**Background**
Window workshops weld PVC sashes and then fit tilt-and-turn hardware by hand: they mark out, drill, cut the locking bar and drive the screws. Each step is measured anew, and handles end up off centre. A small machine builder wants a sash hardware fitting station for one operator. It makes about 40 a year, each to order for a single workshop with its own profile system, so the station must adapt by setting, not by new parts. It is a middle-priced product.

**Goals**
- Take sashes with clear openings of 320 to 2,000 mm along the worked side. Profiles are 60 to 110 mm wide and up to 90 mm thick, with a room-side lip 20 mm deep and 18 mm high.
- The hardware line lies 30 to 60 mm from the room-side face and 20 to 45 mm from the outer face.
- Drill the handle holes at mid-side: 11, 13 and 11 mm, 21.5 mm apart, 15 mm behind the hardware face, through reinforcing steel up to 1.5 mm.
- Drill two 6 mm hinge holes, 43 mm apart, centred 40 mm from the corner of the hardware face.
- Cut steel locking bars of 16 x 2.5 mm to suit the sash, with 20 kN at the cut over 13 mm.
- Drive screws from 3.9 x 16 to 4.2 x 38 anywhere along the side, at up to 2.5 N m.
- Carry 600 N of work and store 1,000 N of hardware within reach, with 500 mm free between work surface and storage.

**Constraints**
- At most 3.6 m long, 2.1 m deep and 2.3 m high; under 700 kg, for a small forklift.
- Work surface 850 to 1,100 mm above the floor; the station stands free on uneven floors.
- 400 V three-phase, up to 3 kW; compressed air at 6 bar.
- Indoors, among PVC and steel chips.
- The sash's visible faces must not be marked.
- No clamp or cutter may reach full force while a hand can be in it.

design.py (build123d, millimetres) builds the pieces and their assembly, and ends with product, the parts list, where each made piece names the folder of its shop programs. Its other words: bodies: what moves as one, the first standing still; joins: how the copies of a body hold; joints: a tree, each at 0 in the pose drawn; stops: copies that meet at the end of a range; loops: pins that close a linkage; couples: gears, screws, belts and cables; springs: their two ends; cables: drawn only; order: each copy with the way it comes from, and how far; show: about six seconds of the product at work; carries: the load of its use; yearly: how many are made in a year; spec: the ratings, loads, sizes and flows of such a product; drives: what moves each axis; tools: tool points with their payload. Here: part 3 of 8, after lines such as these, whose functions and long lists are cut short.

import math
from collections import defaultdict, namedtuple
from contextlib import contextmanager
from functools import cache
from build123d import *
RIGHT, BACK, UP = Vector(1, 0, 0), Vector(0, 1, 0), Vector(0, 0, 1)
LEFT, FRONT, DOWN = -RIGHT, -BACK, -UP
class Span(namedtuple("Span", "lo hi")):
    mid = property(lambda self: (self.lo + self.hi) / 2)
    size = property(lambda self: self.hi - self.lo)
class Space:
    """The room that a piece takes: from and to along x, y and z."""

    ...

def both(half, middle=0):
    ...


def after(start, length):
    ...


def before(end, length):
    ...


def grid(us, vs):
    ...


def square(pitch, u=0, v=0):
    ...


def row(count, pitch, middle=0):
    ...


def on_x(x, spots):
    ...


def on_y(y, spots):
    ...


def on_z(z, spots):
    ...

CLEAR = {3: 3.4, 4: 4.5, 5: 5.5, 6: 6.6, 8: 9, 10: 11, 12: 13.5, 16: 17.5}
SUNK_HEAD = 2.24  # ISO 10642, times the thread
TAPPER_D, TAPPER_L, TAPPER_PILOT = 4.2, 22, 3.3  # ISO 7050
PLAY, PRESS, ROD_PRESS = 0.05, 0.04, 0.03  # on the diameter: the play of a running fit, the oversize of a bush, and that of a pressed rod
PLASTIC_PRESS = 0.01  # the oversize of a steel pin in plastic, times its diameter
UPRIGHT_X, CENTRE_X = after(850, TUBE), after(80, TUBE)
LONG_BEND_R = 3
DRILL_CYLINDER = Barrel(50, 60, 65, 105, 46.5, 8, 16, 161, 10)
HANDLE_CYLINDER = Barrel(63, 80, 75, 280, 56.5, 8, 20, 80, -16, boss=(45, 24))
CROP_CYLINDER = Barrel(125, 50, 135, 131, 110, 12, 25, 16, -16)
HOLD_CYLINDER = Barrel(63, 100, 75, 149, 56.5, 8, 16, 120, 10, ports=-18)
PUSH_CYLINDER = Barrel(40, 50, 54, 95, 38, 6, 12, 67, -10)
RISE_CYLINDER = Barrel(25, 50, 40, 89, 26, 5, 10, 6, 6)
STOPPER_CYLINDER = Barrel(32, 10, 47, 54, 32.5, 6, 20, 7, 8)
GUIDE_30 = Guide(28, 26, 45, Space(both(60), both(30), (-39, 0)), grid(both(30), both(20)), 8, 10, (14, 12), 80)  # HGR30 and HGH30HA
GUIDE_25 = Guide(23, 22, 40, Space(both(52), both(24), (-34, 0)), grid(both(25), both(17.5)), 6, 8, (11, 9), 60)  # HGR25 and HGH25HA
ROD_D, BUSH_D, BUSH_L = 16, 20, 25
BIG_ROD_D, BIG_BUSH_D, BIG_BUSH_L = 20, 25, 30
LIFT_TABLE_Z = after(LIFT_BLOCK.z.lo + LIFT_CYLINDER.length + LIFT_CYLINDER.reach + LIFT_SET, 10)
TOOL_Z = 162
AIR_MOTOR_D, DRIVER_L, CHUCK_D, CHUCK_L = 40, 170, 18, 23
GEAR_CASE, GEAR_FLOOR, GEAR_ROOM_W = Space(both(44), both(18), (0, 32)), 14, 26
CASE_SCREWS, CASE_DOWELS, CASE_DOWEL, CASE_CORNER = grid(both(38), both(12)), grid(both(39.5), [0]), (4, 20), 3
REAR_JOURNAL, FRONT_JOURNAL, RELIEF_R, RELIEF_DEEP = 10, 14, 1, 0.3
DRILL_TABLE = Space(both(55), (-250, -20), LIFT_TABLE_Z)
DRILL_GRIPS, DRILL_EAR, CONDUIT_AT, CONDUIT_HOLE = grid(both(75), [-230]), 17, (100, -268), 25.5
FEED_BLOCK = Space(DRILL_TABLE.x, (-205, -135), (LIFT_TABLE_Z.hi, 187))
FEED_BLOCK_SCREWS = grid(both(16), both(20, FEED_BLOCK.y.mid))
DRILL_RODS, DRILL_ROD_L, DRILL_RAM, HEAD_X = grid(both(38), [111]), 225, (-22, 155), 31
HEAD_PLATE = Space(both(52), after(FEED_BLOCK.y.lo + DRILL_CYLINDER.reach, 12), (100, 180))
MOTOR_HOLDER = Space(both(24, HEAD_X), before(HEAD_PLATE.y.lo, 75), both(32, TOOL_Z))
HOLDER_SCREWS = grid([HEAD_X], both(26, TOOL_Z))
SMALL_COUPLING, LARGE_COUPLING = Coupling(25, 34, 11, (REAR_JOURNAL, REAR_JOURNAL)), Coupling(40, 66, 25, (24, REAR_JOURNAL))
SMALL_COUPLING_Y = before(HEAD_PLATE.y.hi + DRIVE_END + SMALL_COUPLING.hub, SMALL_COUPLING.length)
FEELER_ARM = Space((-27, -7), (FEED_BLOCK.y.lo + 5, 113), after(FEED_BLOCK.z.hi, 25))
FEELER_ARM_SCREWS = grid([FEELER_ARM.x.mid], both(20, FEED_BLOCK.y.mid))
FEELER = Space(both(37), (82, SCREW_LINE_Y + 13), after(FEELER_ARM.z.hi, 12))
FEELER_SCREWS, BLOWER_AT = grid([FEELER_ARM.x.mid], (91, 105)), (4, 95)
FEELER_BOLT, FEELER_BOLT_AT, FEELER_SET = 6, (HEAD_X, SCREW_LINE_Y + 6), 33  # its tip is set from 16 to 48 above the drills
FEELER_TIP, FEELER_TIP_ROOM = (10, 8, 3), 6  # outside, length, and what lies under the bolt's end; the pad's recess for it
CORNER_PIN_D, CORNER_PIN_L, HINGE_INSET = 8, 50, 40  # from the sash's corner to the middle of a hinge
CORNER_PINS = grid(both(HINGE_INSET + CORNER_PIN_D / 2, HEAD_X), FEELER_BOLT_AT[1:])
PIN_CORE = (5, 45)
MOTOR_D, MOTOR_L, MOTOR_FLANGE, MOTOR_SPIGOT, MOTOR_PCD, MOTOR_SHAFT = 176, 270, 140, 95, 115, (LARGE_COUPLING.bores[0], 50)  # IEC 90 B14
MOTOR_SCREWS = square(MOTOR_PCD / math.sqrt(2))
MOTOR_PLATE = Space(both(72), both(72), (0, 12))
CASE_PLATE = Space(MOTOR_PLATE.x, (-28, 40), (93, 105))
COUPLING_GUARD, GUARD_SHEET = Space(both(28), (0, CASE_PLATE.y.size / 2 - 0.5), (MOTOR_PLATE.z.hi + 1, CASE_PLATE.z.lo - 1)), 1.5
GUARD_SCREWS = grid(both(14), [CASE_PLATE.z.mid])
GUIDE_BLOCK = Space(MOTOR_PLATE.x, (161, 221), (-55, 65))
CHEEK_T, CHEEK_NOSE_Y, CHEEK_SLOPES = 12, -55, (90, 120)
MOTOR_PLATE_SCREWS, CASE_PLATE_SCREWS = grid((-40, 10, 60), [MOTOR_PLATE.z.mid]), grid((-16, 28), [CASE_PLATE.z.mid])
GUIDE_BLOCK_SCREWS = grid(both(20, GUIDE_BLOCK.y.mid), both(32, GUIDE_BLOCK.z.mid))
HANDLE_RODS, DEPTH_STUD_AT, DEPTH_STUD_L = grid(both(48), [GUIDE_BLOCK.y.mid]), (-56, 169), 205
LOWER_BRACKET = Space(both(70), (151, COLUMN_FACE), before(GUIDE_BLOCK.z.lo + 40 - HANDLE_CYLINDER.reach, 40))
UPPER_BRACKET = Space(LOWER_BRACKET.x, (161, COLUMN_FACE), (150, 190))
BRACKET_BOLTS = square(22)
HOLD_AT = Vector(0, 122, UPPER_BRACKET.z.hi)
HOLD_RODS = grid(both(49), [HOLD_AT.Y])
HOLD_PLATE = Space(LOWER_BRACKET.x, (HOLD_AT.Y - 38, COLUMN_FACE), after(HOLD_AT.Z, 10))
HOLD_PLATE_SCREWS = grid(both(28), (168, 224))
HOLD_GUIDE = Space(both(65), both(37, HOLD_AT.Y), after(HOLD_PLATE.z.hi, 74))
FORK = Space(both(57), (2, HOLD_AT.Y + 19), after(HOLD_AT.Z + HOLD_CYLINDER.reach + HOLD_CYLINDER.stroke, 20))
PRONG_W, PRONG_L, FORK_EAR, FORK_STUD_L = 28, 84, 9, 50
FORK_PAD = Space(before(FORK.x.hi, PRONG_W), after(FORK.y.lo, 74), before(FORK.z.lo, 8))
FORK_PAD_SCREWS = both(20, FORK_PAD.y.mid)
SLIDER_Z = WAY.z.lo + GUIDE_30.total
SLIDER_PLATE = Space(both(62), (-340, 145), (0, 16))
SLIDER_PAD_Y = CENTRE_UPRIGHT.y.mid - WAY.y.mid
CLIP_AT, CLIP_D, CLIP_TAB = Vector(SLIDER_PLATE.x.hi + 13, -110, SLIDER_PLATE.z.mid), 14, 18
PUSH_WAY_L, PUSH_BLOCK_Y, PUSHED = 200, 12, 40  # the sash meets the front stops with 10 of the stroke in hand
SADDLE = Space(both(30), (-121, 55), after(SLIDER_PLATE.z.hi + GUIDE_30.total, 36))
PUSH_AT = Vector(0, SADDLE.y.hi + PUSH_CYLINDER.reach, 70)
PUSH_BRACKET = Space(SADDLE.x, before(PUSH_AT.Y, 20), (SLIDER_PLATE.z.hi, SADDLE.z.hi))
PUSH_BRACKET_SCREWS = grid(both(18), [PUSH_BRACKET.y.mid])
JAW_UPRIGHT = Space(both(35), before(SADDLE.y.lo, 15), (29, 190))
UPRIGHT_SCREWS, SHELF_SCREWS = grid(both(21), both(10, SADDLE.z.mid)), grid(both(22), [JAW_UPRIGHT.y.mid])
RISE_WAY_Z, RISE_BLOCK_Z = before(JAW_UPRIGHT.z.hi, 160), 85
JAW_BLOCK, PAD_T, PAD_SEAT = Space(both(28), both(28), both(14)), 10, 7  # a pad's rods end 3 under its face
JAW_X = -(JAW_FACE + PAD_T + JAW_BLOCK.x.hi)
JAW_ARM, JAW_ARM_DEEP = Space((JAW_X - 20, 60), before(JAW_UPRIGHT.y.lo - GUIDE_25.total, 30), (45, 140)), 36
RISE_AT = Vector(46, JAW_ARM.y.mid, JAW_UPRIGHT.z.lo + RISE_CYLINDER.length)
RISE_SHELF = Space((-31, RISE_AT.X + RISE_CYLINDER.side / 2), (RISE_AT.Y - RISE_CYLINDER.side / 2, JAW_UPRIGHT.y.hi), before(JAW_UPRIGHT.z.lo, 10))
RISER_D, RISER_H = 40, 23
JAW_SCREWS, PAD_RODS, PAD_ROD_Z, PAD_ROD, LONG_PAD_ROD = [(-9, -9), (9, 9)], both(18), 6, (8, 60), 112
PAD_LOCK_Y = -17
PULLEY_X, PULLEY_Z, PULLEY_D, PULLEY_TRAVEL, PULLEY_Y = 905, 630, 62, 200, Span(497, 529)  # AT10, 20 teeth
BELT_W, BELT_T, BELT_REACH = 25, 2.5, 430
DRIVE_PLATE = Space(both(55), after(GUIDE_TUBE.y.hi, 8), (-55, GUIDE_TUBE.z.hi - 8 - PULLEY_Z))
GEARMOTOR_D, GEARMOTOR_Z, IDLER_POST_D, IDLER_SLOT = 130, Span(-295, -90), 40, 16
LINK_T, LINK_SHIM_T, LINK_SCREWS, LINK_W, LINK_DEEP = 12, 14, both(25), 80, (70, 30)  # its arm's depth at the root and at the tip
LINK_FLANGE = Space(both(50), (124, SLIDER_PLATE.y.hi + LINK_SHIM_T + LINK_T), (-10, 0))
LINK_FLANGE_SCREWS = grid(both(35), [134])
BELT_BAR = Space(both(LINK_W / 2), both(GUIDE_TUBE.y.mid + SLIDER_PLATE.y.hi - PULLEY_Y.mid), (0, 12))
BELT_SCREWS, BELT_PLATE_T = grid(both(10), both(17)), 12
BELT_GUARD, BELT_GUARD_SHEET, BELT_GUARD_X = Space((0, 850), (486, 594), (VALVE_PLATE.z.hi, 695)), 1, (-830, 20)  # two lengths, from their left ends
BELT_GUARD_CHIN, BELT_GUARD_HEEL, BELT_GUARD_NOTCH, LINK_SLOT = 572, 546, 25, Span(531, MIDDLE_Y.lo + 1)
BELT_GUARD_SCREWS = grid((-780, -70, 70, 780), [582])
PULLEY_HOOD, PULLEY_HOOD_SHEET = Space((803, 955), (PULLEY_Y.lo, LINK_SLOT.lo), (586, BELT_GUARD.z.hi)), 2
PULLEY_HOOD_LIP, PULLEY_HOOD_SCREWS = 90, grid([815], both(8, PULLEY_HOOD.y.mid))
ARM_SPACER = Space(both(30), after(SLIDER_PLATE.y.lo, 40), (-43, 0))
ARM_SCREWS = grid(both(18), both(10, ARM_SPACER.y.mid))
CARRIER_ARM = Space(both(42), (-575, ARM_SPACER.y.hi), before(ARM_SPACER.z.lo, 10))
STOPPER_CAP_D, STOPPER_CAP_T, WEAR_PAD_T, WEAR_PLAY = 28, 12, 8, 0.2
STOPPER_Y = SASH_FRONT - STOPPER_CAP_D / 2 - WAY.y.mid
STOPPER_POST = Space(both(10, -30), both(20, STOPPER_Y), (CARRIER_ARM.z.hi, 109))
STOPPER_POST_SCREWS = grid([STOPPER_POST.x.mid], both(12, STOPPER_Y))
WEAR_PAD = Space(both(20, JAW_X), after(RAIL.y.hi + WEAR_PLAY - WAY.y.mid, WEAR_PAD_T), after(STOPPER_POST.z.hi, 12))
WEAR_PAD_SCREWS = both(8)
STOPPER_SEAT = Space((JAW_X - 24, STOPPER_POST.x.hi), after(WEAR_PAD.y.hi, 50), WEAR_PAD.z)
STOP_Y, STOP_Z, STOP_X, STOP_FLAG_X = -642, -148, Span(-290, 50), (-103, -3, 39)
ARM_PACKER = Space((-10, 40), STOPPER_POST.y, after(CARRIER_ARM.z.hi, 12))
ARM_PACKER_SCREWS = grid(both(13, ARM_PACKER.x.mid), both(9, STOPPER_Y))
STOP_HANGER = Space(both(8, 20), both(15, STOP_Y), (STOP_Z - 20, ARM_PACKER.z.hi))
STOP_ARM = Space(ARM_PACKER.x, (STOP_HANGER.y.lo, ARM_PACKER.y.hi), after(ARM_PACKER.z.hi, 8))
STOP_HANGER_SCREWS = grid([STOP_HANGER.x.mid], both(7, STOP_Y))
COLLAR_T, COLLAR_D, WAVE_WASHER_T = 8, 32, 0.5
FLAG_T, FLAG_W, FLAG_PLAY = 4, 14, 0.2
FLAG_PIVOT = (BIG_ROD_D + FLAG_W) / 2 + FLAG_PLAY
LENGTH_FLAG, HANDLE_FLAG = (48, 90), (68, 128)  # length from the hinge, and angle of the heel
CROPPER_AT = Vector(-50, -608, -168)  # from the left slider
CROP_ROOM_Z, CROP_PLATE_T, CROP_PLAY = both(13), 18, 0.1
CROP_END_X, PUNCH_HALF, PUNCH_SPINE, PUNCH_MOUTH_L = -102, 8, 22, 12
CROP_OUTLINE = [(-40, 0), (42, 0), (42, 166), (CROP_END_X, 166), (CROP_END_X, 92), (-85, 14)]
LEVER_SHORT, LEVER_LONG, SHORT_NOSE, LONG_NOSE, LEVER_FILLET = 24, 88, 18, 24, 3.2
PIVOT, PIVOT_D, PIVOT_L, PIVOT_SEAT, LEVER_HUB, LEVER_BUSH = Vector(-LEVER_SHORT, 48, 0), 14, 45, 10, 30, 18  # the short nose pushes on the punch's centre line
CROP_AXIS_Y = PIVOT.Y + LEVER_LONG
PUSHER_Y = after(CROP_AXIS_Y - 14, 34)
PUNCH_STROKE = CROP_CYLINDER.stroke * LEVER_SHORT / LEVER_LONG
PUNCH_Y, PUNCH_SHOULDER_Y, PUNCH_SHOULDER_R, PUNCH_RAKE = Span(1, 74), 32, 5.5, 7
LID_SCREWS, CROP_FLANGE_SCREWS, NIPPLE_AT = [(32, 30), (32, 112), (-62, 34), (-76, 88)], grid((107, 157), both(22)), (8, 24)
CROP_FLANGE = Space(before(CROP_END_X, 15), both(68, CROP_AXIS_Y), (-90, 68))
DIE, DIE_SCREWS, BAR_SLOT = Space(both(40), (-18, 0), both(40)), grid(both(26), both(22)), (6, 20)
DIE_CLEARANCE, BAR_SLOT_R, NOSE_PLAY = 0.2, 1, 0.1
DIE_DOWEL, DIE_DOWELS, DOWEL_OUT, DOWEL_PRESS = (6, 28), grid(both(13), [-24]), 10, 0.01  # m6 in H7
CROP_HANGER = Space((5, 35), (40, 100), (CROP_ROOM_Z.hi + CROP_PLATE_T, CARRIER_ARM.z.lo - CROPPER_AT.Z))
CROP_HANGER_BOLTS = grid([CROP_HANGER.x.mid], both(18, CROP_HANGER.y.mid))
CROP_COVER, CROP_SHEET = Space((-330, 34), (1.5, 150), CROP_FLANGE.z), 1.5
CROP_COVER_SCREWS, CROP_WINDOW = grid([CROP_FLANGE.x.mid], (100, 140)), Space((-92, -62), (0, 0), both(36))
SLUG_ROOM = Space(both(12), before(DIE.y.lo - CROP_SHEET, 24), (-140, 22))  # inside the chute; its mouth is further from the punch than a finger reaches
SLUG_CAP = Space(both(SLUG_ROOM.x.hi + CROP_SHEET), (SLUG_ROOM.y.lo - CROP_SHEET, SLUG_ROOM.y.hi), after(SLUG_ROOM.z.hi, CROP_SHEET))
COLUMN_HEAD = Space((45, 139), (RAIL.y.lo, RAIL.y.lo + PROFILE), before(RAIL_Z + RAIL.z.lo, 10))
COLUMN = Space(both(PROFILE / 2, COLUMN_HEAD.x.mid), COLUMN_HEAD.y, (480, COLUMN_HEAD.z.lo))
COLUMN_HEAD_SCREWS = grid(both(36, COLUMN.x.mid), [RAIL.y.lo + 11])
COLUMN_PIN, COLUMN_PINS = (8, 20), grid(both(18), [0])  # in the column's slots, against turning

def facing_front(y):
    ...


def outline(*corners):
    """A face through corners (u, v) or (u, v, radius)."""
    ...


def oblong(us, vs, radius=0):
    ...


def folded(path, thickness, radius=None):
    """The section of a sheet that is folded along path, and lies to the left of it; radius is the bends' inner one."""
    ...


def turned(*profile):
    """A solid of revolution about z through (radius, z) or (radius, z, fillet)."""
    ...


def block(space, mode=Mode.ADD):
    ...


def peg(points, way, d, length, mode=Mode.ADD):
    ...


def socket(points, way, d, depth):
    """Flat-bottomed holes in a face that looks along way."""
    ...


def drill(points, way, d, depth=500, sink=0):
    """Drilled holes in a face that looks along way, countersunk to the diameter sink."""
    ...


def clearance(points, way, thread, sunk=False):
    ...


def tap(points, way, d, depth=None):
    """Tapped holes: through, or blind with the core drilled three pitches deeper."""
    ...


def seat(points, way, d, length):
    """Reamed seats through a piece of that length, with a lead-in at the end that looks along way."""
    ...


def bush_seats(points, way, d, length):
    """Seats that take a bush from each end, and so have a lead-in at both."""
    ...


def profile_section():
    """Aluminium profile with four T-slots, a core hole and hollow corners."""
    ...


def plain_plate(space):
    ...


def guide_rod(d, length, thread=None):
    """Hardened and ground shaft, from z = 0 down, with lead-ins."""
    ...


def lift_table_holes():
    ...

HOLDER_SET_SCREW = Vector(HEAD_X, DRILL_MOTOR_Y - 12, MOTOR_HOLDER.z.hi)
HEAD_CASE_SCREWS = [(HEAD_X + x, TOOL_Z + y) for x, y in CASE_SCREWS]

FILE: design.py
def make_drill_table():
    x, y, (left, ear_y), (right, _) = DRILL_TABLE.x, DRILL_TABLE.y, *DRILL_GRIPS
    eye = CONDUIT_HOLE / 2 + 9
    with BuildPart() as table:
        with BuildSketch(Plane.XY.offset(LIFT_TABLE_Z.lo)):
            add(outline((x.lo, y.hi, 4), (x.lo, ear_y + DRILL_EAR, 8), (left - DRILL_EAR, ear_y + DRILL_EAR, 12), (left - DRILL_EAR, y.lo, 12), (CONDUIT_AT[0] - eye, y.lo, 8),
                        (CONDUIT_AT[0] - eye, CONDUIT_AT[1] - eye, 18), (CONDUIT_AT[0] + eye, CONDUIT_AT[1] - eye, 18), (CONDUIT_AT[0] + eye, y.lo, 12), (right + DRILL_EAR, ear_y + DRILL_EAR, 12),
                        (x.hi, ear_y + DRILL_EAR, 8), (x.hi, y.hi, 4)))
        extrude(amount=LIFT_TABLE_Z.size)
        lift_table_holes()
        clearance(on_z(LIFT_TABLE_Z.hi, FEED_BLOCK_SCREWS), UP, 8)
        clearance(on_z(LIFT_TABLE_Z.hi, DRILL_GRIPS), UP, 12)
        drill(on_z(LIFT_TABLE_Z.hi, [CONDUIT_AT]), UP, CONDUIT_HOLE)
    return table.part


def make_feed_block():
    face = FEED_BLOCK.y.hi
    with BuildPart() as body:
        block(FEED_BLOCK)
        bush_seats(on_y(face, DRILL_RODS), BACK, BUSH_D, FEED_BLOCK.y.size)
        drill(on_y(face, [DRILL_RAM]), BACK, DRILL_CYLINDER.rod + 4)
        drill(on_y(face, [(HEAD_X, TOOL_Z)]), BACK, AIR_MOTOR_D + 2)
        clearance(on_y(face, square(DRILL_CYLINDER.pitch, *DRILL_RAM)), BACK, 8)
        tap(on_z(FEED_BLOCK.z.lo, FEED_BLOCK_SCREWS), DOWN, 8, 18)
        tap(on_z(FEED_BLOCK.z.hi, FEELER_ARM_SCREWS), UP, 6, 12)
    return body.part


def make_drill_rod():
    return guide_rod(ROD_D, DRILL_ROD_L, 8)


def make_head_plate():
    x, z, face, holder = HEAD_PLATE.x, HEAD_PLATE.z, HEAD_PLATE.y.hi, MOTOR_HOLDER
    wing = HEAD_X + GEAR_CASE.x.hi + 2
    with BuildPart() as plate:
        with BuildSketch(facing_front(face)):
            add(outline((x.lo, z.lo, 8), (x.hi, z.lo, 8), (x.hi, holder.z.lo - 6, 8), (wing, TOOL_Z + GEAR_CASE.y.lo - 2, 5), (wing, z.hi + 2, 5), (holder.x.hi - 8, holder.z.hi + 3, 5),
                        (holder.x.lo + 8, holder.z.hi + 3, 5), (holder.x.lo - 6, z.hi + 2, 8), (DRILL_RAM[0] - 12, z.hi + 2, 12), (x.lo, holder.z.lo, 12)))
        extrude(amount=HEAD_PLATE.y.size)
        clearance(on_y(face, DRILL_RODS), BACK, 8, sunk=True)
        clearance(on_y(face, [DRILL_RAM]), BACK, 10)
        clearance(on_y(face, HOLDER_SCREWS), BACK, 6)
        drill(on_y(face, [(HEAD_X, TOOL_Z)]), BACK, REAR_JOURNAL + 2)
        tap(on_y(face, HEAD_CASE_SCREWS), BACK, 5)
    return plate.part


def make_motor_holder():
    with BuildPart() as holder:
        block(MOTOR_HOLDER)
        seat(on_y(MOTOR_HOLDER.y.lo, [(HEAD_X, TOOL_Z)]), FRONT, AIR_MOTOR_D, MOTOR_HOLDER.y.size)
        tap(on_y(MOTOR_HOLDER.y.hi, HOLDER_SCREWS), BACK, 6, 15)
        drill([HOLDER_SET_SCREW], UP, 6, MOTOR_HOLDER.z.hi - TOOL_Z - 10)  # M6
        drill([Vector(MOTOR_HOLDER.x.hi, SMALL_COUPLING_Y.lo + z, TOOL_Z) for _, z, _ in coupling_screws(SMALL_COUPLING)], RIGHT, 12, 10)  # for the coupling's key
    return holder.part


def make_feeler_arm():
    """Stiff enough for the height cylinder to pull the pad's bolt onto the sash."""
    with BuildPart() as arm:
        block(FEELER_ARM)
        clearance(on_z(FEELER_ARM.z.hi, FEELER_ARM_SCREWS), UP, 6)
        tap(on_z(FEELER_ARM.z.hi, FEELER_SCREWS), UP, 5, 15)
    return arm.part


def make_feeler_pad():
    """Its bolt lands on the sash and so sets the drills' height; its two pins find the sash's corners."""
    x, y, top = FEELER.x, FEELER.y, FEELER.z.hi
    ear_x, ear_y = CORNER_PINS[1][0] + CORNER_PIN_D, CORNER_PINS[1][1] - CORNER_PIN_D
    with BuildPart() as pad:
        with BuildSketch(Plane.XY.offset(FEELER.z.lo)):
            add(outline((x.lo, y.lo, 2), (x.hi, y.lo, 2), (x.hi, ear_y - 8, 6), (ear_x, ear_y, 5), (ear_x, y.hi, 5), (x.lo, y.hi, 2)))
        extrude(amount=FEELER.z.size)
        clearance(on_z(top, FEELER_SCREWS), UP, 5, sunk=True)
        tap(on_z(top, [BLOWER_AT]), UP, 10)
        tap(on_z(top, [FEELER_BOLT_AT]), UP, FEELER_BOLT)
        socket(on_z(FEELER.z.lo, [FEELER_BOLT_AT]), DOWN, FEELER_TIP[0] + 1, FEELER_TIP_ROOM)
        seat(on_z(top, CORNER_PINS), UP, CORNER_PIN_D, FEELER.z.size)
    return pad.part


def make_corner_pin():
    """It hangs by its head. The one over the sash is lifted by it; the other stays down, and is brought against the corner."""
    r = (CORNER_PIN_D - PLAY) / 2
    with BuildPart() as pin:
        add(turned((0, -CORNER_PIN_L), (r - 1, -CORNER_PIN_L), (r, 1 - CORNER_PIN_L), (r, 0), (7, 0), (7, 2), (6, 3), (0, 3)))
        seat([UP * 3], UP, PIN_CORE[0] * (1 - PLASTIC_PRESS), PIN_CORE[1])
    return pin.part


def make_feeler_tip():
    """Pressed onto the feeler bolt's end, so that no steel stands on the sash."""
    d, length, floor = FEELER_TIP
    with BuildPart() as cap:
        add(turned((0, 0), (d / 2 - 1, 0), (d / 2, 1), (d / 2, length), (0, length)))
        socket([UP * length], UP, FEELER_BOLT * (1 - PLASTIC_PRESS), length - floor)
    return cap.part


# ---------------------------------------------------------------- handle drill and hold-down

HANDLE_RAM = (0, GUIDE_BLOCK.y.mid)


def make_motor_plate():
    with BuildPart() as plate:
        with BuildSketch():
            add(oblong(MOTOR_PLATE.x, MOTOR_PLATE.y, 6))
        extrude(amount=MOTOR_PLATE.z.size)
        seat([Vector()], DOWN, MOTOR_SPIGOT, MOTOR_PLATE.z.size)  # IEC 90 B14 spigot
        clearance(on_z(0, MOTOR_SCREWS), DOWN, 8)
        for way in (LEFT, RIGHT):
            tap(on_x(way.X * MOTOR_PLATE.x.hi, MOTOR_PLATE_SCREWS), way, 6, 15)
    return plate.part


def make_case_plate():
    with BuildPart() as plate:
        block(CASE_PLATE)
        drill(on_z(CASE_PLATE.z.hi, [(0, 0)]), UP, REAR_JOURNAL + 2)
        tap(on_z(CASE_PLATE.z.hi, CASE_SCREWS), UP, 5)
        for way in (LEFT, RIGHT):
            tap(on_x(way.X * CASE_PLATE.x.hi, CASE_PLATE_SCREWS), way, 6, 15)
        for y, way in zip(CASE_PLATE.y, (FRONT, BACK)):
            tap(on_y(y, GUARD_SCREWS), way, 4, 10)
    return plate.part


def make_coupling_guard():
    """One from the front and one from behind."""
    x, y, z = COUPLING_GUARD.x, COUPLING_GUARD.y, COUPLING_GUARD.z
    with BuildPart() as guard:
        with BuildSketch(Plane.XY.offset(z.lo)):
            add(folded([(x.hi, y.hi), (x.hi, y.lo), (x.lo, y.lo), (x.lo, y.hi)], GUARD_SHEET))
        extrude(amount=z.size)
        block(Space(both(x.hi - 6), before(y.lo, GUARD_SHEET), (z.hi, CASE_PLATE.z.hi)))
        clearance(on_y(y.lo, GUARD_SCREWS), BACK, 4)
    return guard.part


def make_cheek():
    """Countersunk on both faces, to serve on either side."""
    guide, case = GUIDE_BLOCK, CASE_PLATE
    with BuildPart() as cheek:
        with BuildSketch(Plane.YZ):
            add(outline((CHEEK_NOSE_Y, -2, 4), (CHEEK_SLOPES[0], -2, 20), (guide.y.lo - 6, guide.z.lo, 10), (guide.y.hi, guide.z.lo, 4), (guide.y.hi, guide.z.hi, 4),
                        (CHEEK_SLOPES[1], guide.z.hi, 20), (case.y.hi, case.z.hi + 3, 10), (case.y.lo, case.z.hi + 3, 4), (CHEEK_NOSE_Y, MOTOR_PLATE.z.hi, 10)))
        extrude(amount=CHEEK_T / 2, both=True)
        for way in (LEFT, RIGHT):
            clearance(on_x(way.X * CHEEK_T / 2, MOTOR_PLATE_SCREWS + CASE_PLATE_SCREWS), way, 6, sunk=True)
            clearance(on_x(way.X * CHEEK_T / 2, GUIDE_BLOCK_SCREWS), way, 8, sunk=True)
    return cheek.part


def make_guide_block():
    with BuildPart() as body:
        block(GUIDE_BLOCK)
        bush_seats(on_z(GUIDE_BLOCK.z.lo, HANDLE_RODS), DOWN, BIG_BUSH_D, GUIDE_BLOCK.z.size)
        tap(on_z(GUIDE_BLOCK.z.lo, [DEPTH_STUD_AT]), DOWN, 8, 16)
        tap(on_z(GUIDE_BLOCK.z.lo, [HANDLE_RAM]), DOWN, 16, 30)
        for way in (LEFT, RIGHT):
            tap(on_x(way.X * GUIDE_BLOCK.x.hi, GUIDE_BLOCK_SCREWS), way, 8, 16)
    return body.part


def make_handle_rod():
    return guide_rod(BIG_ROD_D, UPPER_BRACKET.z.hi - LOWER_BRACKET.z.lo)


def rod_bracket(space):
    block(space)
    seat(on_z(space.z.hi, HANDLE_RODS), UP, BIG_ROD_D, space.z.size)
    tap(on_y(space.y.hi, [(x, z + space.z.mid) for x, z in BRACKET_BOLTS]), BACK, 8, 18)


def make_lower_bracket():
    with BuildPart() as bracket:
        rod_bracket(LOWER_BRACKET)
        for (x, y), way in zip(HANDLE_RODS, (LEFT, RIGHT)):
            drill([Vector(way.X * LOWER_BRACKET.x.hi, y, LOWER_BRACKET.z.mid)], way, 8, LOWER_BRACKET.x.hi - abs(x))  # M8
        seat(on_z(LOWER_BRACKET.z.lo, [HANDLE_RAM]), DOWN, HANDLE_CYLINDER.boss[0], LOWER_BRACKET.z.size)  # ISO 15552 centring boss
        clearance(on_z(LOWER_BRACKET.z.hi, square(HANDLE_CYLINDER.pitch, *HANDLE_RAM) + [DEPTH_STUD_AT]), UP, 8)
    return bracket.part


def make_upper_bracket():
    with BuildPart() as bracket:
        rod_bracket(UPPER_BRACKET)
        tap(on_z(UPPER_BRACKET.z.hi, HOLD_PLATE_SCREWS), UP, 8, 18)
    return bracket.part


HOLD_RAM = (0, HOLD_AT.Y)
HOLD_SCREWS = square(HOLD_CYLINDER.pitch, *HOLD_RAM)


def make_hold_plate():
    top = HOLD_PLATE.z.hi
    with BuildPart() as plate:
        with BuildSketch(Plane.XY.offset(HOLD_PLATE.z.lo)):
            add(oblong(HOLD_PLATE.x, HOLD_PLATE.y, 4))
        extrude(amount=HOLD_PLATE.z.size)
        drill(on_z(top, HOLD_RODS + [HOLD_RAM]), UP, BIG_ROD_D + 2)
        clearance(on_z(top, HOLD_SCREWS + HOLD_PLATE_SCREWS), UP, 8)
    return plate.part


def make_hold_guide():
    top = HOLD_GUIDE.z.hi
    with BuildPart() as body:
        block(HOLD_GUIDE)
        bush_seats(on_z(top, HOLD_RODS), UP, BIG_BUSH_D, HOLD_GUIDE.z.size)
        drill(on_z(top, [HOLD_RAM]), UP, HOLD_CYLINDER.rod + 4)
        clearance(on_z(top, HOLD_SCREWS), UP, 8)
    return body.part


def make_hold_rod():
    return guide_rod(BIG_ROD_D, FORK.z.hi - HOLD_AT.Z)


def make_fork():
    x, y, gap = FORK.x, FORK.y, FORK.x.hi - PRONG_W
    half = [(gap, y.lo + PRONG_L, 10), (gap, y.lo, 3), (x.hi, y.lo, 3), (x.hi, y.lo + PRONG_L, 10), (x.hi + FORK_EAR, HOLD_AT.Y - 14, 10), (x.hi + FORK_EAR, y.hi, 12)]
    with BuildPart() as fork:
        with BuildSketch():
            add(outline(*half, *[(-u, v, r) for u, v, r in half[::-1]]))
        extrude(amount=FORK.z.size)
        seat(on_z(0, HOLD_RODS), DOWN, BIG_ROD_D - ROD_PRESS, FORK.z.size)
        clearance(on_z(FORK.z.size, [HOLD_RAM]), UP, 10)
        tap(on_z(0, grid(both(FORK_PAD.x.mid), FORK_PAD_SCREWS)), DOWN, 4, 10)
    return fork.part


def make_fork_pad():
    """The screws' heads lie 1 under its face."""
    with BuildPart() as pad:
        Box(*FORK_PAD.size)
        drill(on_z(-FORK_PAD.z.size / 2, [(0, y - FORK_PAD.y.mid) for y in FORK_PAD_SCREWS]), DOWN, CLEAR[4], sink=SUNK_HEAD * 4 + 2)
    return pad.part


# ---------------------------------------------------------------- centring gear

PUSH_WAY_SCREWS = grid([0], row(3, GUIDE_30.pitch))
SADDLE_SCREWS = [(across, PUSH_BLOCK_Y + along) for along, across in GUIDE_30.holes]
PUSH_SCREWS = square(PUSH_CYLINDER.pitch, 0, PUSH_AT.Z)
RISE_WAY_SCREWS = grid([0], row(3, GUIDE_25.pitch, RISE_WAY_Z.mid))
JAW_ARM_SCREWS = [(across, RISE_BLOCK_Z + along) for along, across in GUIDE_25.holes]
RISE_SCREWS = square(RISE_CYLINDER.pitch, RISE_AT.X, RISE_AT.Y)
BELT_OUT = PULLEY_D / 2 + BELT_T


def make_slider_plate():
    with BuildPart() as plate:
        with BuildSketch():
            add(oblong(SLIDER_PLATE.x, SLIDER_PLATE.y, 8))
        extrude(amount=SLIDER_PLATE.z.size)
        clearance(on_z(SLIDER_PLATE.z.hi, GUIDE_30.holes), UP, 8, sunk=True)
        clearance(on_z(SLIDER_PLATE.z.lo, PUSH_BRACKET_SCREWS), DOWN, 8, sunk=True)
        tap(on_z(SLIDER_PLATE.z.hi, ARM_SCREWS + PUSH_WAY_SCREWS + LINK_FLANGE_SCREWS), UP, 8)
        for way in (LEFT, RIGHT):
            tap([Vector(way.X * SLIDER_PLATE.x.hi, CLIP_AT.Y + CLIP_TAB, CLIP_AT.Z)], way, 5, 12)
            tap([Vector(way.X * SLIDER_PLATE.x.hi, SLIDER_PAD_Y, SLIDER_PLATE.z.mid)], way, 6, 12)
    return plate.part


def make_saddle():
    """Passes under the table's beam, from the push guide to the upright."""
    with BuildPart() as saddle:
        block(SADDLE)
        clearance(on_z(SADDLE.z.hi, SADDLE_SCREWS), UP, 8, sunk=True)
        tap(on_y(SADDLE.y.lo, UPRIGHT_SCREWS), FRONT, 8, 22)
        tap(on_y(SADDLE.y.hi, [(0, PUSH_AT.Z)]), BACK, 10, 18)
    return saddle.part


def make_push_bracket():
    with BuildPart() as bracket:
        block(PUSH_BRACKET)
        drill(on_y(PUSH_BRACKET.y.lo, [(0, PUSH_AT.Z)]), FRONT, PUSH_CYLINDER.rod + 3)
        clearance(on_y(PUSH_BRACKET.y.lo, PUSH_SCREWS), FRONT, 6)
        tap(on_z(PUSH_BRACKET.z.lo, PUSH_BRACKET_SCREWS), DOWN, 8, 20)
    return bracket.part


def make_jaw_upright():
    with BuildPart() as upright:
        block(JAW_UPRIGHT)
        clearance(on_y(JAW_UPRIGHT.y.lo, UPRIGHT_SCREWS), FRONT, 8, sunk=True)
        tap(on_y(JAW_UPRIGHT.y.lo, RISE_WAY_SCREWS), FRONT, 6)
        tap(on_z(JAW_UPRIGHT.z.lo, SHELF_SCREWS), DOWN, 6, 12)
    return upright.part


def make_rise_shelf():
    """About its middle height; countersunk on both faces, to serve on either side."""
    half = RISE_SHELF.z.size / 2
    with BuildPart() as shelf:
        with BuildSketch():
            add(oblong(RISE_SHELF.x, RISE_SHELF.y, 4))
        extrude(amount=half, both=True)
        for way in (DOWN, UP):
            clearance(on_z(way.Z * half, SHELF_SCREWS), way, 6, sunk=True)
            clearance(on_z(way.Z * half, RISE_SCREWS), way, 5, sunk=True)
    return shelf.part


def make_jaw_arm():
    """About its middle plane: a leg on the rise guide, an arm inward to the jaw, and a lug outward for the cylinder."""
    x, z, leg, half = JAW_ARM.x, JAW_ARM.z, GUIDE_25.block.y.hi, JAW_ARM.y.size / 2
    lug, under = RISE_AT.Z + RISE_CYLINDER.reach, z.hi - JAW_ARM_DEEP
    with BuildPart() as arm:
        with BuildSketch(Plane.XZ):
            add(outline((-leg, z.lo, 3), (leg, z.lo, 3), (leg, lug, 6.5), (x.hi, lug, 2), (x.hi, z.hi, 2), (x.lo, z.hi, 2), (x.lo, under, 3), (-leg, under, 20)))
        extrude(amount=half, both=True)
        clearance(on_y(-half, JAW_ARM_SCREWS), FRONT, 6)
        clearance(on_z(z.hi, [(RISE_AT.X, 0)]), UP, 6)
        tap(on_z(z.hi, [(JAW_X + u, v) for u, v in JAW_SCREWS]), UP, 6, 16)
    return arm.part


def make_jaw_riser():
    with BuildPart() as riser:
        peg([Vector()], UP, RISER_D, RISER_H)
        clearance(on_z(RISER_H, JAW_SCREWS), UP, 6)
    return riser.part


def make_jaw_block():
    """Takes its side pad on either hand."""
    half = JAW_BLOCK.x.hi
    with BuildPart() as jaw:
        block(JAW_BLOCK)
        drill(on_x(half, grid(PAD_RODS, [PAD_ROD_Z])), RIGHT, PAD_ROD[0] + 0.1)
        drill(on_y(-half, grid(PAD_RODS, [-PAD_ROD_Z])), FRONT, PAD_ROD[0] + 0.1)
        drill(on_y(-half, [(0, -PAD_ROD_Z)]), FRONT, 6, 16)  # M6
        drill(on_y(half, [(0, -PAD_ROD_Z)]), BACK, CLEAR[6], 2 * half - 16)
        clearance(on_z(JAW_BLOCK.z.hi, JAW_SCREWS), UP, 6, sunk=True)
        drill(on_y(half, [(0, PAD_ROD_Z)]), BACK, 5, half - PAD_RODS.hi)  # M5
        for way in (LEFT, RIGHT):
            drill(on_x(way.X * half, [(PAD_LOCK_Y, -PAD_ROD_Z)]), way, 5, half - PAD_RODS.hi)  # M5
    return jaw.part


def make_jaw_pad():
    with BuildPart() as pad:
        block(Space(JAW_BLOCK.x, JAW_BLOCK.z, (0, PAD_T)))
        socket(on_z(0, grid(PAD_RODS, [PAD_ROD_Z])), DOWN, PAD_ROD[0] * (1 - PLASTIC_PRESS), PAD_SEAT)
    return pad.part


def make_long_pad_rod():
    return guide_rod(PAD_ROD[0], LONG_PAD_ROD)


def belt_link(hand, bar_z, face):
    """From its flange under a slider down and inward to the belt; hand is 1 where inward is +x."""
    half, top, low, (root, end) = LINK_W / 2, LINK_FLANGE.z.lo, bar_z - 10, LINK_DEEP
    corners = [(-half, top, 0), (-half, low, 25), (BELT_REACH + half, low, 4), (BELT_REACH + half, low + end, 4), (half, low + root, 15), (half, top, 0)]
    with BuildPart() as link:
        with BuildSketch(facing_front(face)):
            add(outline(*[(hand * x, z, r) for x, z, r in corners]))
        extrude(amount=-LINK_T)
        clearance(on_y(face + LINK_T, grid(both(LINK_SCREWS.hi, hand * BELT_REACH), [bar_z])), BACK, 6, sunk=True)
    return link.part


def make_link_flange():
    with BuildPart() as flange:
        with BuildSketch():
            add(oblong(LINK_FLANGE.x, LINK_FLANGE.y, 4))
        extrude(amount=-LINK_FLANGE.z.size)
        clearance(on_z(0, LINK_FLANGE_SCREWS), UP, 8)
    return flange.part


UPPER_BAR_Z = PULLEY_Z + BELT_OUT + BELT_BAR.z.mid - SLIDER_Z
LOWER_BAR_Z = PULLEY_Z - BELT_OUT - BELT_BAR.z.mid - SLIDER_Z


def make_left_belt_link():
    return belt_link(1, UPPER_BAR_Z, SLIDER_PLATE.y.hi)


def make_right_belt_link():
    return belt_link(-1, LOWER_BAR_Z, SLIDER_PLATE.y.hi + LINK_SHIM_T)


def make_link_shim():
    """Sets the right link back, so that the two links pass each other."""
    with BuildPart() as shim:
        block(Space(BELT_BAR.x, (0, LINK_SHIM_T), both(BELT_BAR.z.mid)))
        clearance(on_y(0, grid(LINK_SCREWS, [0])), FRONT, 6)
    return shim.part


def make_belt_bar():
    """About the middle of the belt's back."""
    with BuildPart() as bar:
        block(BELT_BAR)
        clearance(on_z(BELT_BAR.z.hi, BELT_SCREWS), UP, 5)
        tap(on_y(BELT_BAR.y.hi, grid(LINK_SCREWS, [BELT_BAR.z.mid])), BACK, 6, 18)
    return bar.part


def make_idler_post():
    length = PULLEY_Y.lo - DRIVE_PLATE.y.hi
    with BuildPart() as post:
        add(turned((0, 0), (IDLER_POST_D / 2, 0), (IDLER_POST_D / 2, length - 10), (10, length - 1), (10, length), (0, length)))
        tap([Vector()], DOWN, 12, 26)
        tap([UP * length], UP, 12, 26)
    return post.part

def make_belt_guard():
    """Over, before and under the belt; its foot lies on a valve plate, and ends short of the upright."""
    x, y, z = BELT_GUARD.x, BELT_GUARD.y, BELT_GUARD.z
    chin, heel = Vector(y.lo, BELT_GUARD_CHIN), Vector(BELT_GUARD_HEEL, z.lo)
    path = [(LINK_SLOT.lo, z.hi), (y.lo, z.hi), (y.lo, BELT_GUARD_CHIN)]
    with BuildPart() as guard:
        with BuildSketch(Plane.YZ):
            add(folded(path + [(heel.X, heel.Y), (y.hi, z.lo)], BELT_GUARD_SHEET))
        extrude(amount=x.size - BELT_GUARD_NOTCH)
        with BuildSketch(Plane.YZ):
            add(folded(path + [tuple(heel + (chin - heel).normalized() * 8)[:2]], BELT_GUARD_SHEET))
        extrude(amount=x.size)
        socket(on_z(z.lo, [(u - BELT_GUARD_X[0], v) for u, v in BELT_GUARD_SCREWS[:2]]), DOWN, CLEAR[5], BELT_GUARD_SHEET)
        socket(on_z(z.hi, [(hand * u - start, v) for u, v in PULLEY_HOOD_SCREWS for hand, start in zip((-1, 1), BELT_GUARD_X)]), UP, TAPPER_PILOT, BELT_GUARD_SHEET)
    return guard.part


def make_belt_guard_back():
    """Between the uprights; the belt links come down in front of it."""
    low = BELT_GUARD.z.lo + BELT_GUARD_SHEET
    with BuildPart() as back:
        with BuildSketch(Plane.YZ):
            add(folded([(LINK_SLOT.hi, BELT_GUARD.z.hi), (LINK_SLOT.hi, low), (BELT_GUARD.y.hi, low)], BELT_GUARD_SHEET, LONG_BEND_R))
        extrude(amount=UPRIGHT_X.lo - 2, both=True)
        clearance(on_z(low + BELT_GUARD_SHEET, BELT_GUARD_SCREWS), UP, 5)
    return back.part


def make_pulley_hood():
    """About its middle across the belt."""
    x, z, top = PULLEY_HOOD.x, PULLEY_HOOD.z, PULLEY_HOOD.z.hi + PULLEY_HOOD_SHEET
    with BuildPart() as hood:
        with BuildSketch(Plane.XZ):
            add(folded([(x.hi - PULLEY_HOOD_LIP, z.lo), (x.hi, z.lo), (x.hi, top), (x.lo, top)], PULLEY_HOOD_SHEET))
        extrude(amount=PULLEY_HOOD.y.size / 2, both=True)
        socket(on_z(top, [(u, v - PULLEY_HOOD.y.mid) for u, v in PULLEY_HOOD_SCREWS]), UP, CLEAR[4], PULLEY_HOOD_SHEET)
    return hood.part


def make_arm_spacer():
    with BuildPart() as spacer:
        Box(*ARM_SPACER.size)
        clearance(on_z(ARM_SPACER.z.size / 2, [(x, y - ARM_SPACER.y.mid) for x, y in ARM_SCREWS]), UP, 8)
    return spacer.part


CROP_BOLTS = [(CROPPER_AT.X + x, CROPPER_AT.Y + y) for x, y in CROP_HANGER_BOLTS]


def carrier_arm(hand, front):
    """Reaches under the front tube, and carries a front stop; hand is 1 on the right."""
    extrude(Plane.XY.offset(CARRIER_ARM.z.lo) * oblong(CARRIER_ARM.x, (front, CARRIER_ARM.y.hi), 6), amount=CARRIER_ARM.z.size)
    clearance(on_z(CARRIER_ARM.z.lo, ARM_SCREWS), DOWN, 8)
    clearance(on_z(CARRIER_ARM.z.lo, [(hand * x, y) for x, y in STOPPER_POST_SCREWS]), DOWN, 8, sunk=True)


def make_carrier_arm():
    """The left one, which goes on to the cropper."""
    with BuildPart() as arm:
        carrier_arm(-1, CARRIER_ARM.y.lo)
        clearance(on_z(CARRIER_ARM.z.lo, CROP_BOLTS), DOWN, 10)
    return arm.part


def make_short_carrier_arm():
    with BuildPart() as arm:
        carrier_arm(1, STOPPER_POST.y.lo - 4)
        tap(on_z(CARRIER_ARM.z.hi, ARM_PACKER_SCREWS), UP, 6)
    return arm.part


def make_stopper_post():
    half = STOPPER_POST.z.size / 2
    with BuildPart() as post:
        Box(*STOPPER_POST.size)
        for way in (DOWN, UP):
            tap(on_z(way.Z * half, [(0, y - STOPPER_Y) for _, y in STOPPER_POST_SCREWS]), way, 8, 20)
    return post.part


def make_stopper_seat():
    """About its middle height; it is turned over for the left side."""
    half = STOPPER_SEAT.z.size / 2
    with BuildPart() as plate:
        block(Space(STOPPER_SEAT.x, STOPPER_SEAT.y, both(half)))
        clearance(on_z(half, STOPPER_POST_SCREWS), UP, 8)
        clearance(on_z(half, square(STOPPER_CYLINDER.pitch, JAW_X, STOPPER_Y)), UP, 6)
        tap(on_y(STOPPER_SEAT.y.lo, [(JAW_X + x, 0) for x in WEAR_PAD_SCREWS]), FRONT, 4, 10)
    return plate.part


def make_wear_pad():
    """The screws' heads lie 1 under its face."""
    with BuildPart() as pad:
        Box(*WEAR_PAD.size)
        drill(on_y(-WEAR_PAD_T / 2, grid(WEAR_PAD_SCREWS, [0])), FRONT, CLEAR[4], sink=SUNK_HEAD * 4 + 2)
    return pad.part


def make_stopper_cap():
    r = STOPPER_CAP_D / 2
    with BuildPart() as cap:
        add(turned((0, 0), (r, 0), (r, STOPPER_CAP_T - 1), (r - 1, STOPPER_CAP_T), (0, STOPPER_CAP_T)))
        clearance([UP * STOPPER_CAP_T], UP, 8, sunk=True)
    return cap.part


def make_arm_packer():
    with BuildPart() as packer:
        block(ARM_PACKER)
        clearance(on_z(ARM_PACKER.z.hi, ARM_PACKER_SCREWS), UP, 6)
    return packer.part


def make_stop_arm():
    with BuildPart() as arm:
        with BuildSketch(Plane.XY.offset(STOP_ARM.z.lo)):
            add(oblong(STOP_ARM.x, STOP_ARM.y, 6))
        extrude(amount=STOP_ARM.z.size)
        clearance(on_z(STOP_ARM.z.hi, ARM_PACKER_SCREWS), UP, 6, sunk=True)
        clearance(on_z(STOP_ARM.z.hi, STOP_HANGER_SCREWS), UP, 5, sunk=True)
    return arm.part


def make_stop_hanger():
    """About the stop rod's axis."""
    top, low = STOP_HANGER.z.hi - STOP_Z, STOP_HANGER.z.lo - STOP_Z
    with BuildPart() as hanger:
        block(Space(both(STOP_HANGER.x.size / 2), both(STOP_HANGER.y.size / 2), (low, top)))
        seat([RIGHT * STOP_HANGER.x.size / 2], RIGHT, BIG_ROD_D, STOP_HANGER.x.size)
        tap(on_z(top, [(0, y - STOP_HANGER.y.mid) for _, y in STOP_HANGER_SCREWS]), UP, 5, 13)
        drill([UP * low], DOWN, 6, -low)  # M6
    return hanger.part


def make_stop_rod():
    return guide_rod(BIG_ROD_D, STOP_X.size)


def make_flag_collar():
    """About its rod; it keeps the length that is set, however its flag is turned."""
    r, low = COLLAR_D / 2, -FLAG_PIVOT - 8
    with BuildPart() as collar:
        with BuildSketch(Plane.YZ):
            add(outline((-r, r, r), (-r, -6, 10), (-6, low, 6), (6, low, 6), (r, -6, 10), (r, r, r)))
        extrude(amount=COLLAR_T)
        drill([Vector()], LEFT, BIG_ROD_D + 0.2)
        tap([DOWN * FLAG_PIVOT], LEFT, 5)
        drill([Vector(COLLAR_T / 2, 0, r)], UP, 5, r)  # M5
    return collar.part


def flag(length, heel):
    """About its hinge, hanging out of the way; by hand it is flipped into the locking bar's path, until heel or edge lies on the rod."""
    r, half = FLAG_W / 2, math.radians(heel / 2)
    with BuildPart() as blade:
        with BuildSketch(Plane.YZ):
            add(outline((-r, r / math.tan(half)), (-r, -length, r), (r, -length, r), (r, r * math.tan(half), r)))
        extrude(amount=-FLAG_T)
        drill([Vector()], RIGHT, 5.1)
    return blade.part


def make_stop_flag():
    return flag(*LENGTH_FLAG)


def make_handle_flag():
    return flag(*HANDLE_FLAG)


# ---------------------------------------------------------------- cropper

CROP_PART_Z = both(CROP_ROOM_Z.hi - CROP_PLAY / 2)
CROP_FACE_Z = both(CROP_ROOM_Z.hi + CROP_PLATE_T)
PUNCH_NOTCH_Y, PUNCH_HEEL = PIVOT.Y + PUNCH_STROKE / 2, PUNCH_Y.lo + CROP_PART_Z.size * math.tan(math.radians(PUNCH_RAKE))
PUSHER_NOTCH_X = PIVOT.X - CROP_CYLINDER.stroke / 2
PUSHER_X = Span(CROP_FLANGE.x.lo + CROP_CYLINDER.reach, PUSHER_NOTCH_X + LONG_NOSE / 2 + 8)


def cropper_plate(z):
    """Body and lid share their outline and the holes of die and flange."""
    extrude(Plane.XY.offset(z.lo) * outline(*[(*corner, 2) for corner in CROP_OUTLINE]), amount=z.size)
    tap(on_y(0, [spot for spot in DIE_SCREWS if z.lo < spot[1] < z.hi]), FRONT, 8, 15)
    tap(on_x(CROP_END_X, [spot for spot in CROP_FLANGE_SCREWS if z.lo < spot[1] < z.hi]), LEFT, 8, 18)


def make_cropper_body():
    """The punch is guided on both sides at the mouth, and along its spine behind; two dowels place the die."""
    wall, spine, low, high, hub = PUNCH_HALF + PLAY, PUNCH_SPINE + PLAY, PUSHER_Y.lo - CROP_PLAY, PUSHER_Y.hi + CROP_PLAY, PIVOT.Y - 20
    with BuildPart() as body:
        cropper_plate(Span(CROP_FACE_Z.lo, CROP_ROOM_Z.hi))
        with BuildSketch(Plane.XY.offset(CROP_ROOM_Z.lo)):
            add(outline((-wall, 0), (wall, 0), (wall, PUNCH_MOUTH_L, 2), (spine, PUNCH_MOUTH_L, 6.5), (spine, high, 6.5), (CROP_END_X, high), (CROP_END_X, low),
                        (PIVOT.X - 42, low, 3), (PIVOT.X - 19, hub, 6.5), (-wall, hub, 2)))
        extrude(amount=CROP_ROOM_Z.size, mode=Mode.SUBTRACT)
        seat([PIVOT + UP * CROP_ROOM_Z.lo], UP, PIVOT_D, PIVOT_SEAT)
        seat(on_y(0, DIE_DOWELS), FRONT, DIE_DOWEL[0], DIE_DOWEL[1] - DOWEL_OUT + 0.5)
        tap(on_z(CROP_ROOM_Z.hi, LID_SCREWS), UP, 8, 16)
    return body.part


def make_cropper_lid():
    with BuildPart() as lid:
        cropper_plate(Span(CROP_ROOM_Z.hi, CROP_FACE_Z.hi))
        seat([PIVOT + UP * CROP_ROOM_Z.hi], DOWN, PIVOT_D, PIVOT_SEAT)
        clearance(on_z(CROP_FACE_Z.hi, LID_SCREWS), UP, 8)
        tap(on_z(CROP_FACE_Z.hi, CROP_HANGER_BOLTS), UP, 10)
        tap(on_z(CROP_FACE_Z.hi, [NIPPLE_AT]), UP, 6)
    return lid.part


def make_cropper_lever():
    """A bell crank with two round noses, about its pivot."""
    hub, nose = LEVER_HUB / 2 + LEVER_FILLET, SHORT_NOSE / 2 + LEVER_FILLET
    waist_x = (LEVER_SHORT**2 + hub**2 - nose**2) / (2 * LEVER_SHORT)
    waist = grid([waist_x], both(math.sqrt(hub**2 - waist_x**2)))
    with BuildPart() as lever:
        with BuildSketch() as shape:
            Circle(LEVER_HUB / 2)
            with Locations((0, LEVER_LONG)):
                Circle(LONG_NOSE / 2)
            add(outline((-13, 0), (9, 0), (8, LEVER_LONG), (-8, LEVER_LONG)))
            fillet([corner for corner in shape.vertices() if 5 < corner.Y < LEVER_LONG - 5], LEVER_FILLET)
            with Locations((LEVER_SHORT, 0)):
                Circle(SHORT_NOSE / 2)
            add(outline((0, 0), waist[0], (LEVER_SHORT, 0), waist[1]))
            with Locations(waist):
                Circle(LEVER_FILLET, mode=Mode.SUBTRACT)
        extrude(amount=CROP_PART_Z.hi, both=True)
        seat([UP * CROP_PART_Z.hi], UP, LEVER_BUSH, CROP_PART_Z.size)
    return lever.part


def make_punch(stock=0):
    """It stands on its face, which is raked across the bar's width, so that it shears and both edges cut alike; stock is left on its sides until they and the rake are ground."""
    half, spine, mouth, floor = PUNCH_HALF + stock, PUNCH_SPINE + stock, SHORT_NOSE / 2 + NOSE_PLAY, SHORT_NOSE / 2 + 2
    y, z = PUNCH_Y, CROP_PART_Z
    with BuildPart() as punch:
        with BuildSketch(Plane.XZ):
            add(outline((-half, y.lo), (half, y.lo), (half, PUNCH_SHOULDER_Y, PUNCH_SHOULDER_R), (spine, PUNCH_SHOULDER_Y, 2 + stock), (spine, y.hi, 2 + stock), (-half, y.hi, 2 + stock),
                        (-half, PUNCH_NOTCH_Y + mouth, 1 + stock), (floor, PUNCH_NOTCH_Y + mouth, 5.5), (floor, PUNCH_NOTCH_Y - mouth, 5.5), (-half, PUNCH_NOTCH_Y - mouth, 1 + stock)))
        extrude(amount=z.hi, both=True)
        if not stock:
            with BuildSketch(Plane.YZ):
                add(outline((z.hi, y.lo), (z.lo, PUNCH_HEEL), (z.lo, y.lo)))
            extrude(amount=half, both=True, mode=Mode.SUBTRACT)
    return punch.part


def make_pusher():
    x, y, mouth, floor = PUSHER_X, PUSHER_Y, LONG_NOSE / 2 + NOSE_PLAY, PIVOT.Y + LEVER_LONG + LONG_NOSE / 2 + 2
    with BuildPart() as pusher:
        with BuildSketch():
            add(outline((x.lo, y.lo, 1), (PUSHER_NOTCH_X - mouth, y.lo, 2), (PUSHER_NOTCH_X - mouth, floor, 6.5), (PUSHER_NOTCH_X + mouth, floor, 6.5), (PUSHER_NOTCH_X + mouth, y.lo, 2),
                        (x.hi, y.lo, 2), (x.hi, y.hi, 7), (x.lo, y.hi, 1)))
        extrude(amount=CROP_PART_Z.hi, both=True)
        tap([Vector(x.lo, CROP_AXIS_Y, 0)], LEFT, 16, 27)
    return pusher.part


def make_die():
    """The locking bar goes through the slot; the slug leaves by the window."""
    with BuildPart() as die:
        with BuildSketch(Plane.XZ):
            add(oblong(DIE.x, DIE.z, 3))
            RectangleRounded(2 * (PUNCH_HALF + DIE_CLEARANCE), CROP_ROOM_Z.size + 9, 4.5, mode=Mode.SUBTRACT)
        extrude(amount=DIE.y.size)
        with BuildSketch(Plane.YZ):
            RectangleRounded(2 * BAR_SLOT[0], BAR_SLOT[1], BAR_SLOT_R)
        extrude(amount=DIE.x.hi, both=True, mode=Mode.SUBTRACT)
        clearance(on_y(0, DIE_SCREWS), BACK, 8)
        seat(on_y(0, DIE_DOWELS), BACK, DIE_DOWEL[0], DOWEL_OUT + 1)
    return die.part


def make_slug_plate():
    """The chute's back, held under the heads of the die's screws."""
    with BuildPart() as plate:
        with BuildSketch(facing_front(DIE.y.lo)):
            add(oblong(both(36), both(36), 3))
            add(oblong(both(SLUG_ROOM.x.hi + CROP_SHEET), (SLUG_ROOM.z.lo, 0)))
            add(oblong(both(10), both(19), 3), mode=Mode.SUBTRACT)
        extrude(amount=CROP_SHEET)
        clearance(on_y(SLUG_ROOM.y.hi, DIE_SCREWS), FRONT, 8)
    return plate.part


def make_slug_chute():
    x, y, z = SLUG_ROOM.x, SLUG_ROOM.y, SLUG_ROOM.z
    with BuildPart() as chute:
        with BuildSketch(Plane.XY.offset(z.lo)):
            add(folded([(x.hi, y.hi), (x.hi, y.lo), (x.lo, y.lo), (x.lo, y.hi)], CROP_SHEET))
        extrude(amount=z.size)
    return chute.part


def make_slug_cap():
    return plain_plate(SLUG_CAP)


def make_cropper_flange():
    face = CROP_FLANGE.x.lo
    with BuildPart() as flange:
        with BuildSketch(Plane.YZ.offset(face)):
            add(oblong(CROP_FLANGE.y, CROP_FLANGE.z, 6))
        extrude(amount=CROP_FLANGE.x.size)
        drill(on_x(face, [(CROP_AXIS_Y, 0)]), LEFT, CROP_CYLINDER.rod + 3)
        clearance(on_x(face, square(CROP_CYLINDER.pitch, CROP_AXIS_Y)), LEFT, 12)
        clearance(on_x(face, CROP_FLANGE_SCREWS), LEFT, 8, sunk=True)
        for z, way in zip(CROP_FLANGE.z, (DOWN, UP)):
            tap(on_z(z, CROP_COVER_SCREWS), way, 5, 10)
    return flange.part


def make_cropper_hanger():
    with BuildPart() as hanger:
        block(CROP_HANGER)
        clearance(on_z(CROP_HANGER.z.hi, CROP_HANGER_BOLTS), UP, 10)
    return hanger.part


def make_cropper_cover():
    x, y, z = CROP_COVER.x, CROP_COVER.y, CROP_COVER.z
    with BuildPart() as cover:
        with BuildSketch(Plane.YZ.offset(x.lo)):
            add(folded([(y.hi, z.lo), (y.lo, z.lo), (y.lo, z.hi), (y.hi, z.hi)], CROP_SHEET))
        extrude(amount=x.size)
        with BuildSketch(facing_front(y.lo)):
            add(oblong((DIE.x.lo - 8, x.hi + 10), both(DIE.z.hi + 2), 3))
            add(oblong(CROP_WINDOW.x, CROP_WINDOW.z, 3))
        extrude(amount=CROP_SHEET, mode=Mode.SUBTRACT)
        block(Space((CROP_HANGER.x.lo - 3, x.hi), both(CROP_HANGER.y.size / 2 + 3, CROP_HANGER.y.mid), after(z.hi, CROP_SHEET)), Mode.SUBTRACT)
        clearance(on_z(z.hi + CROP_SHEET, CROP_COVER_SCREWS), UP, 5)
    return cover.part


def make_cropper_cover_end():
    y, z, bend = CROP_COVER.y, CROP_COVER.z, 2 * CROP_SHEET
    with BuildPart() as end:
        with BuildSketch(Plane.YZ):
            add(outline((y.hi, z.lo - CROP_SHEET), (y.lo - CROP_SHEET, z.lo - CROP_SHEET, bend), (y.lo - CROP_SHEET, z.hi + CROP_SHEET, bend), (y.hi, z.hi + CROP_SHEET)))
        extrude(amount=-CROP_SHEET)
    return end.part


# ---------------------------------------------------------------- controls


def box_screws(box):
    return grid(both(box.x.size / 2 - 14, box.x.mid), [box.z.lo + 10])


def make_column():
    with BuildPart() as column:
        extrude(profile_section(), amount=-COLUMN.z.size)
        socket([Vector()], UP, 8, 20)  # M8 in the core
    return column.part


def make_column_head():
    with BuildPart() as head:
        Box(*COLUMN_HEAD.size)
        clearance([UP * COLUMN_HEAD.z.size / 2], UP, 8, sunk=True)
        seat(on_z(-COLUMN_HEAD.z.size / 2, COLUMN_PINS), DOWN, COLUMN_PIN[0] - ROD_PRESS, COLUMN_HEAD.z.size)
        clearance(on_z(COLUMN_HEAD.z.size / 2, [(x - COLUMN.x.mid, y - COLUMN.y.mid) for x, y in COLUMN_HEAD_SCREWS]), UP, 6)
    return head.part
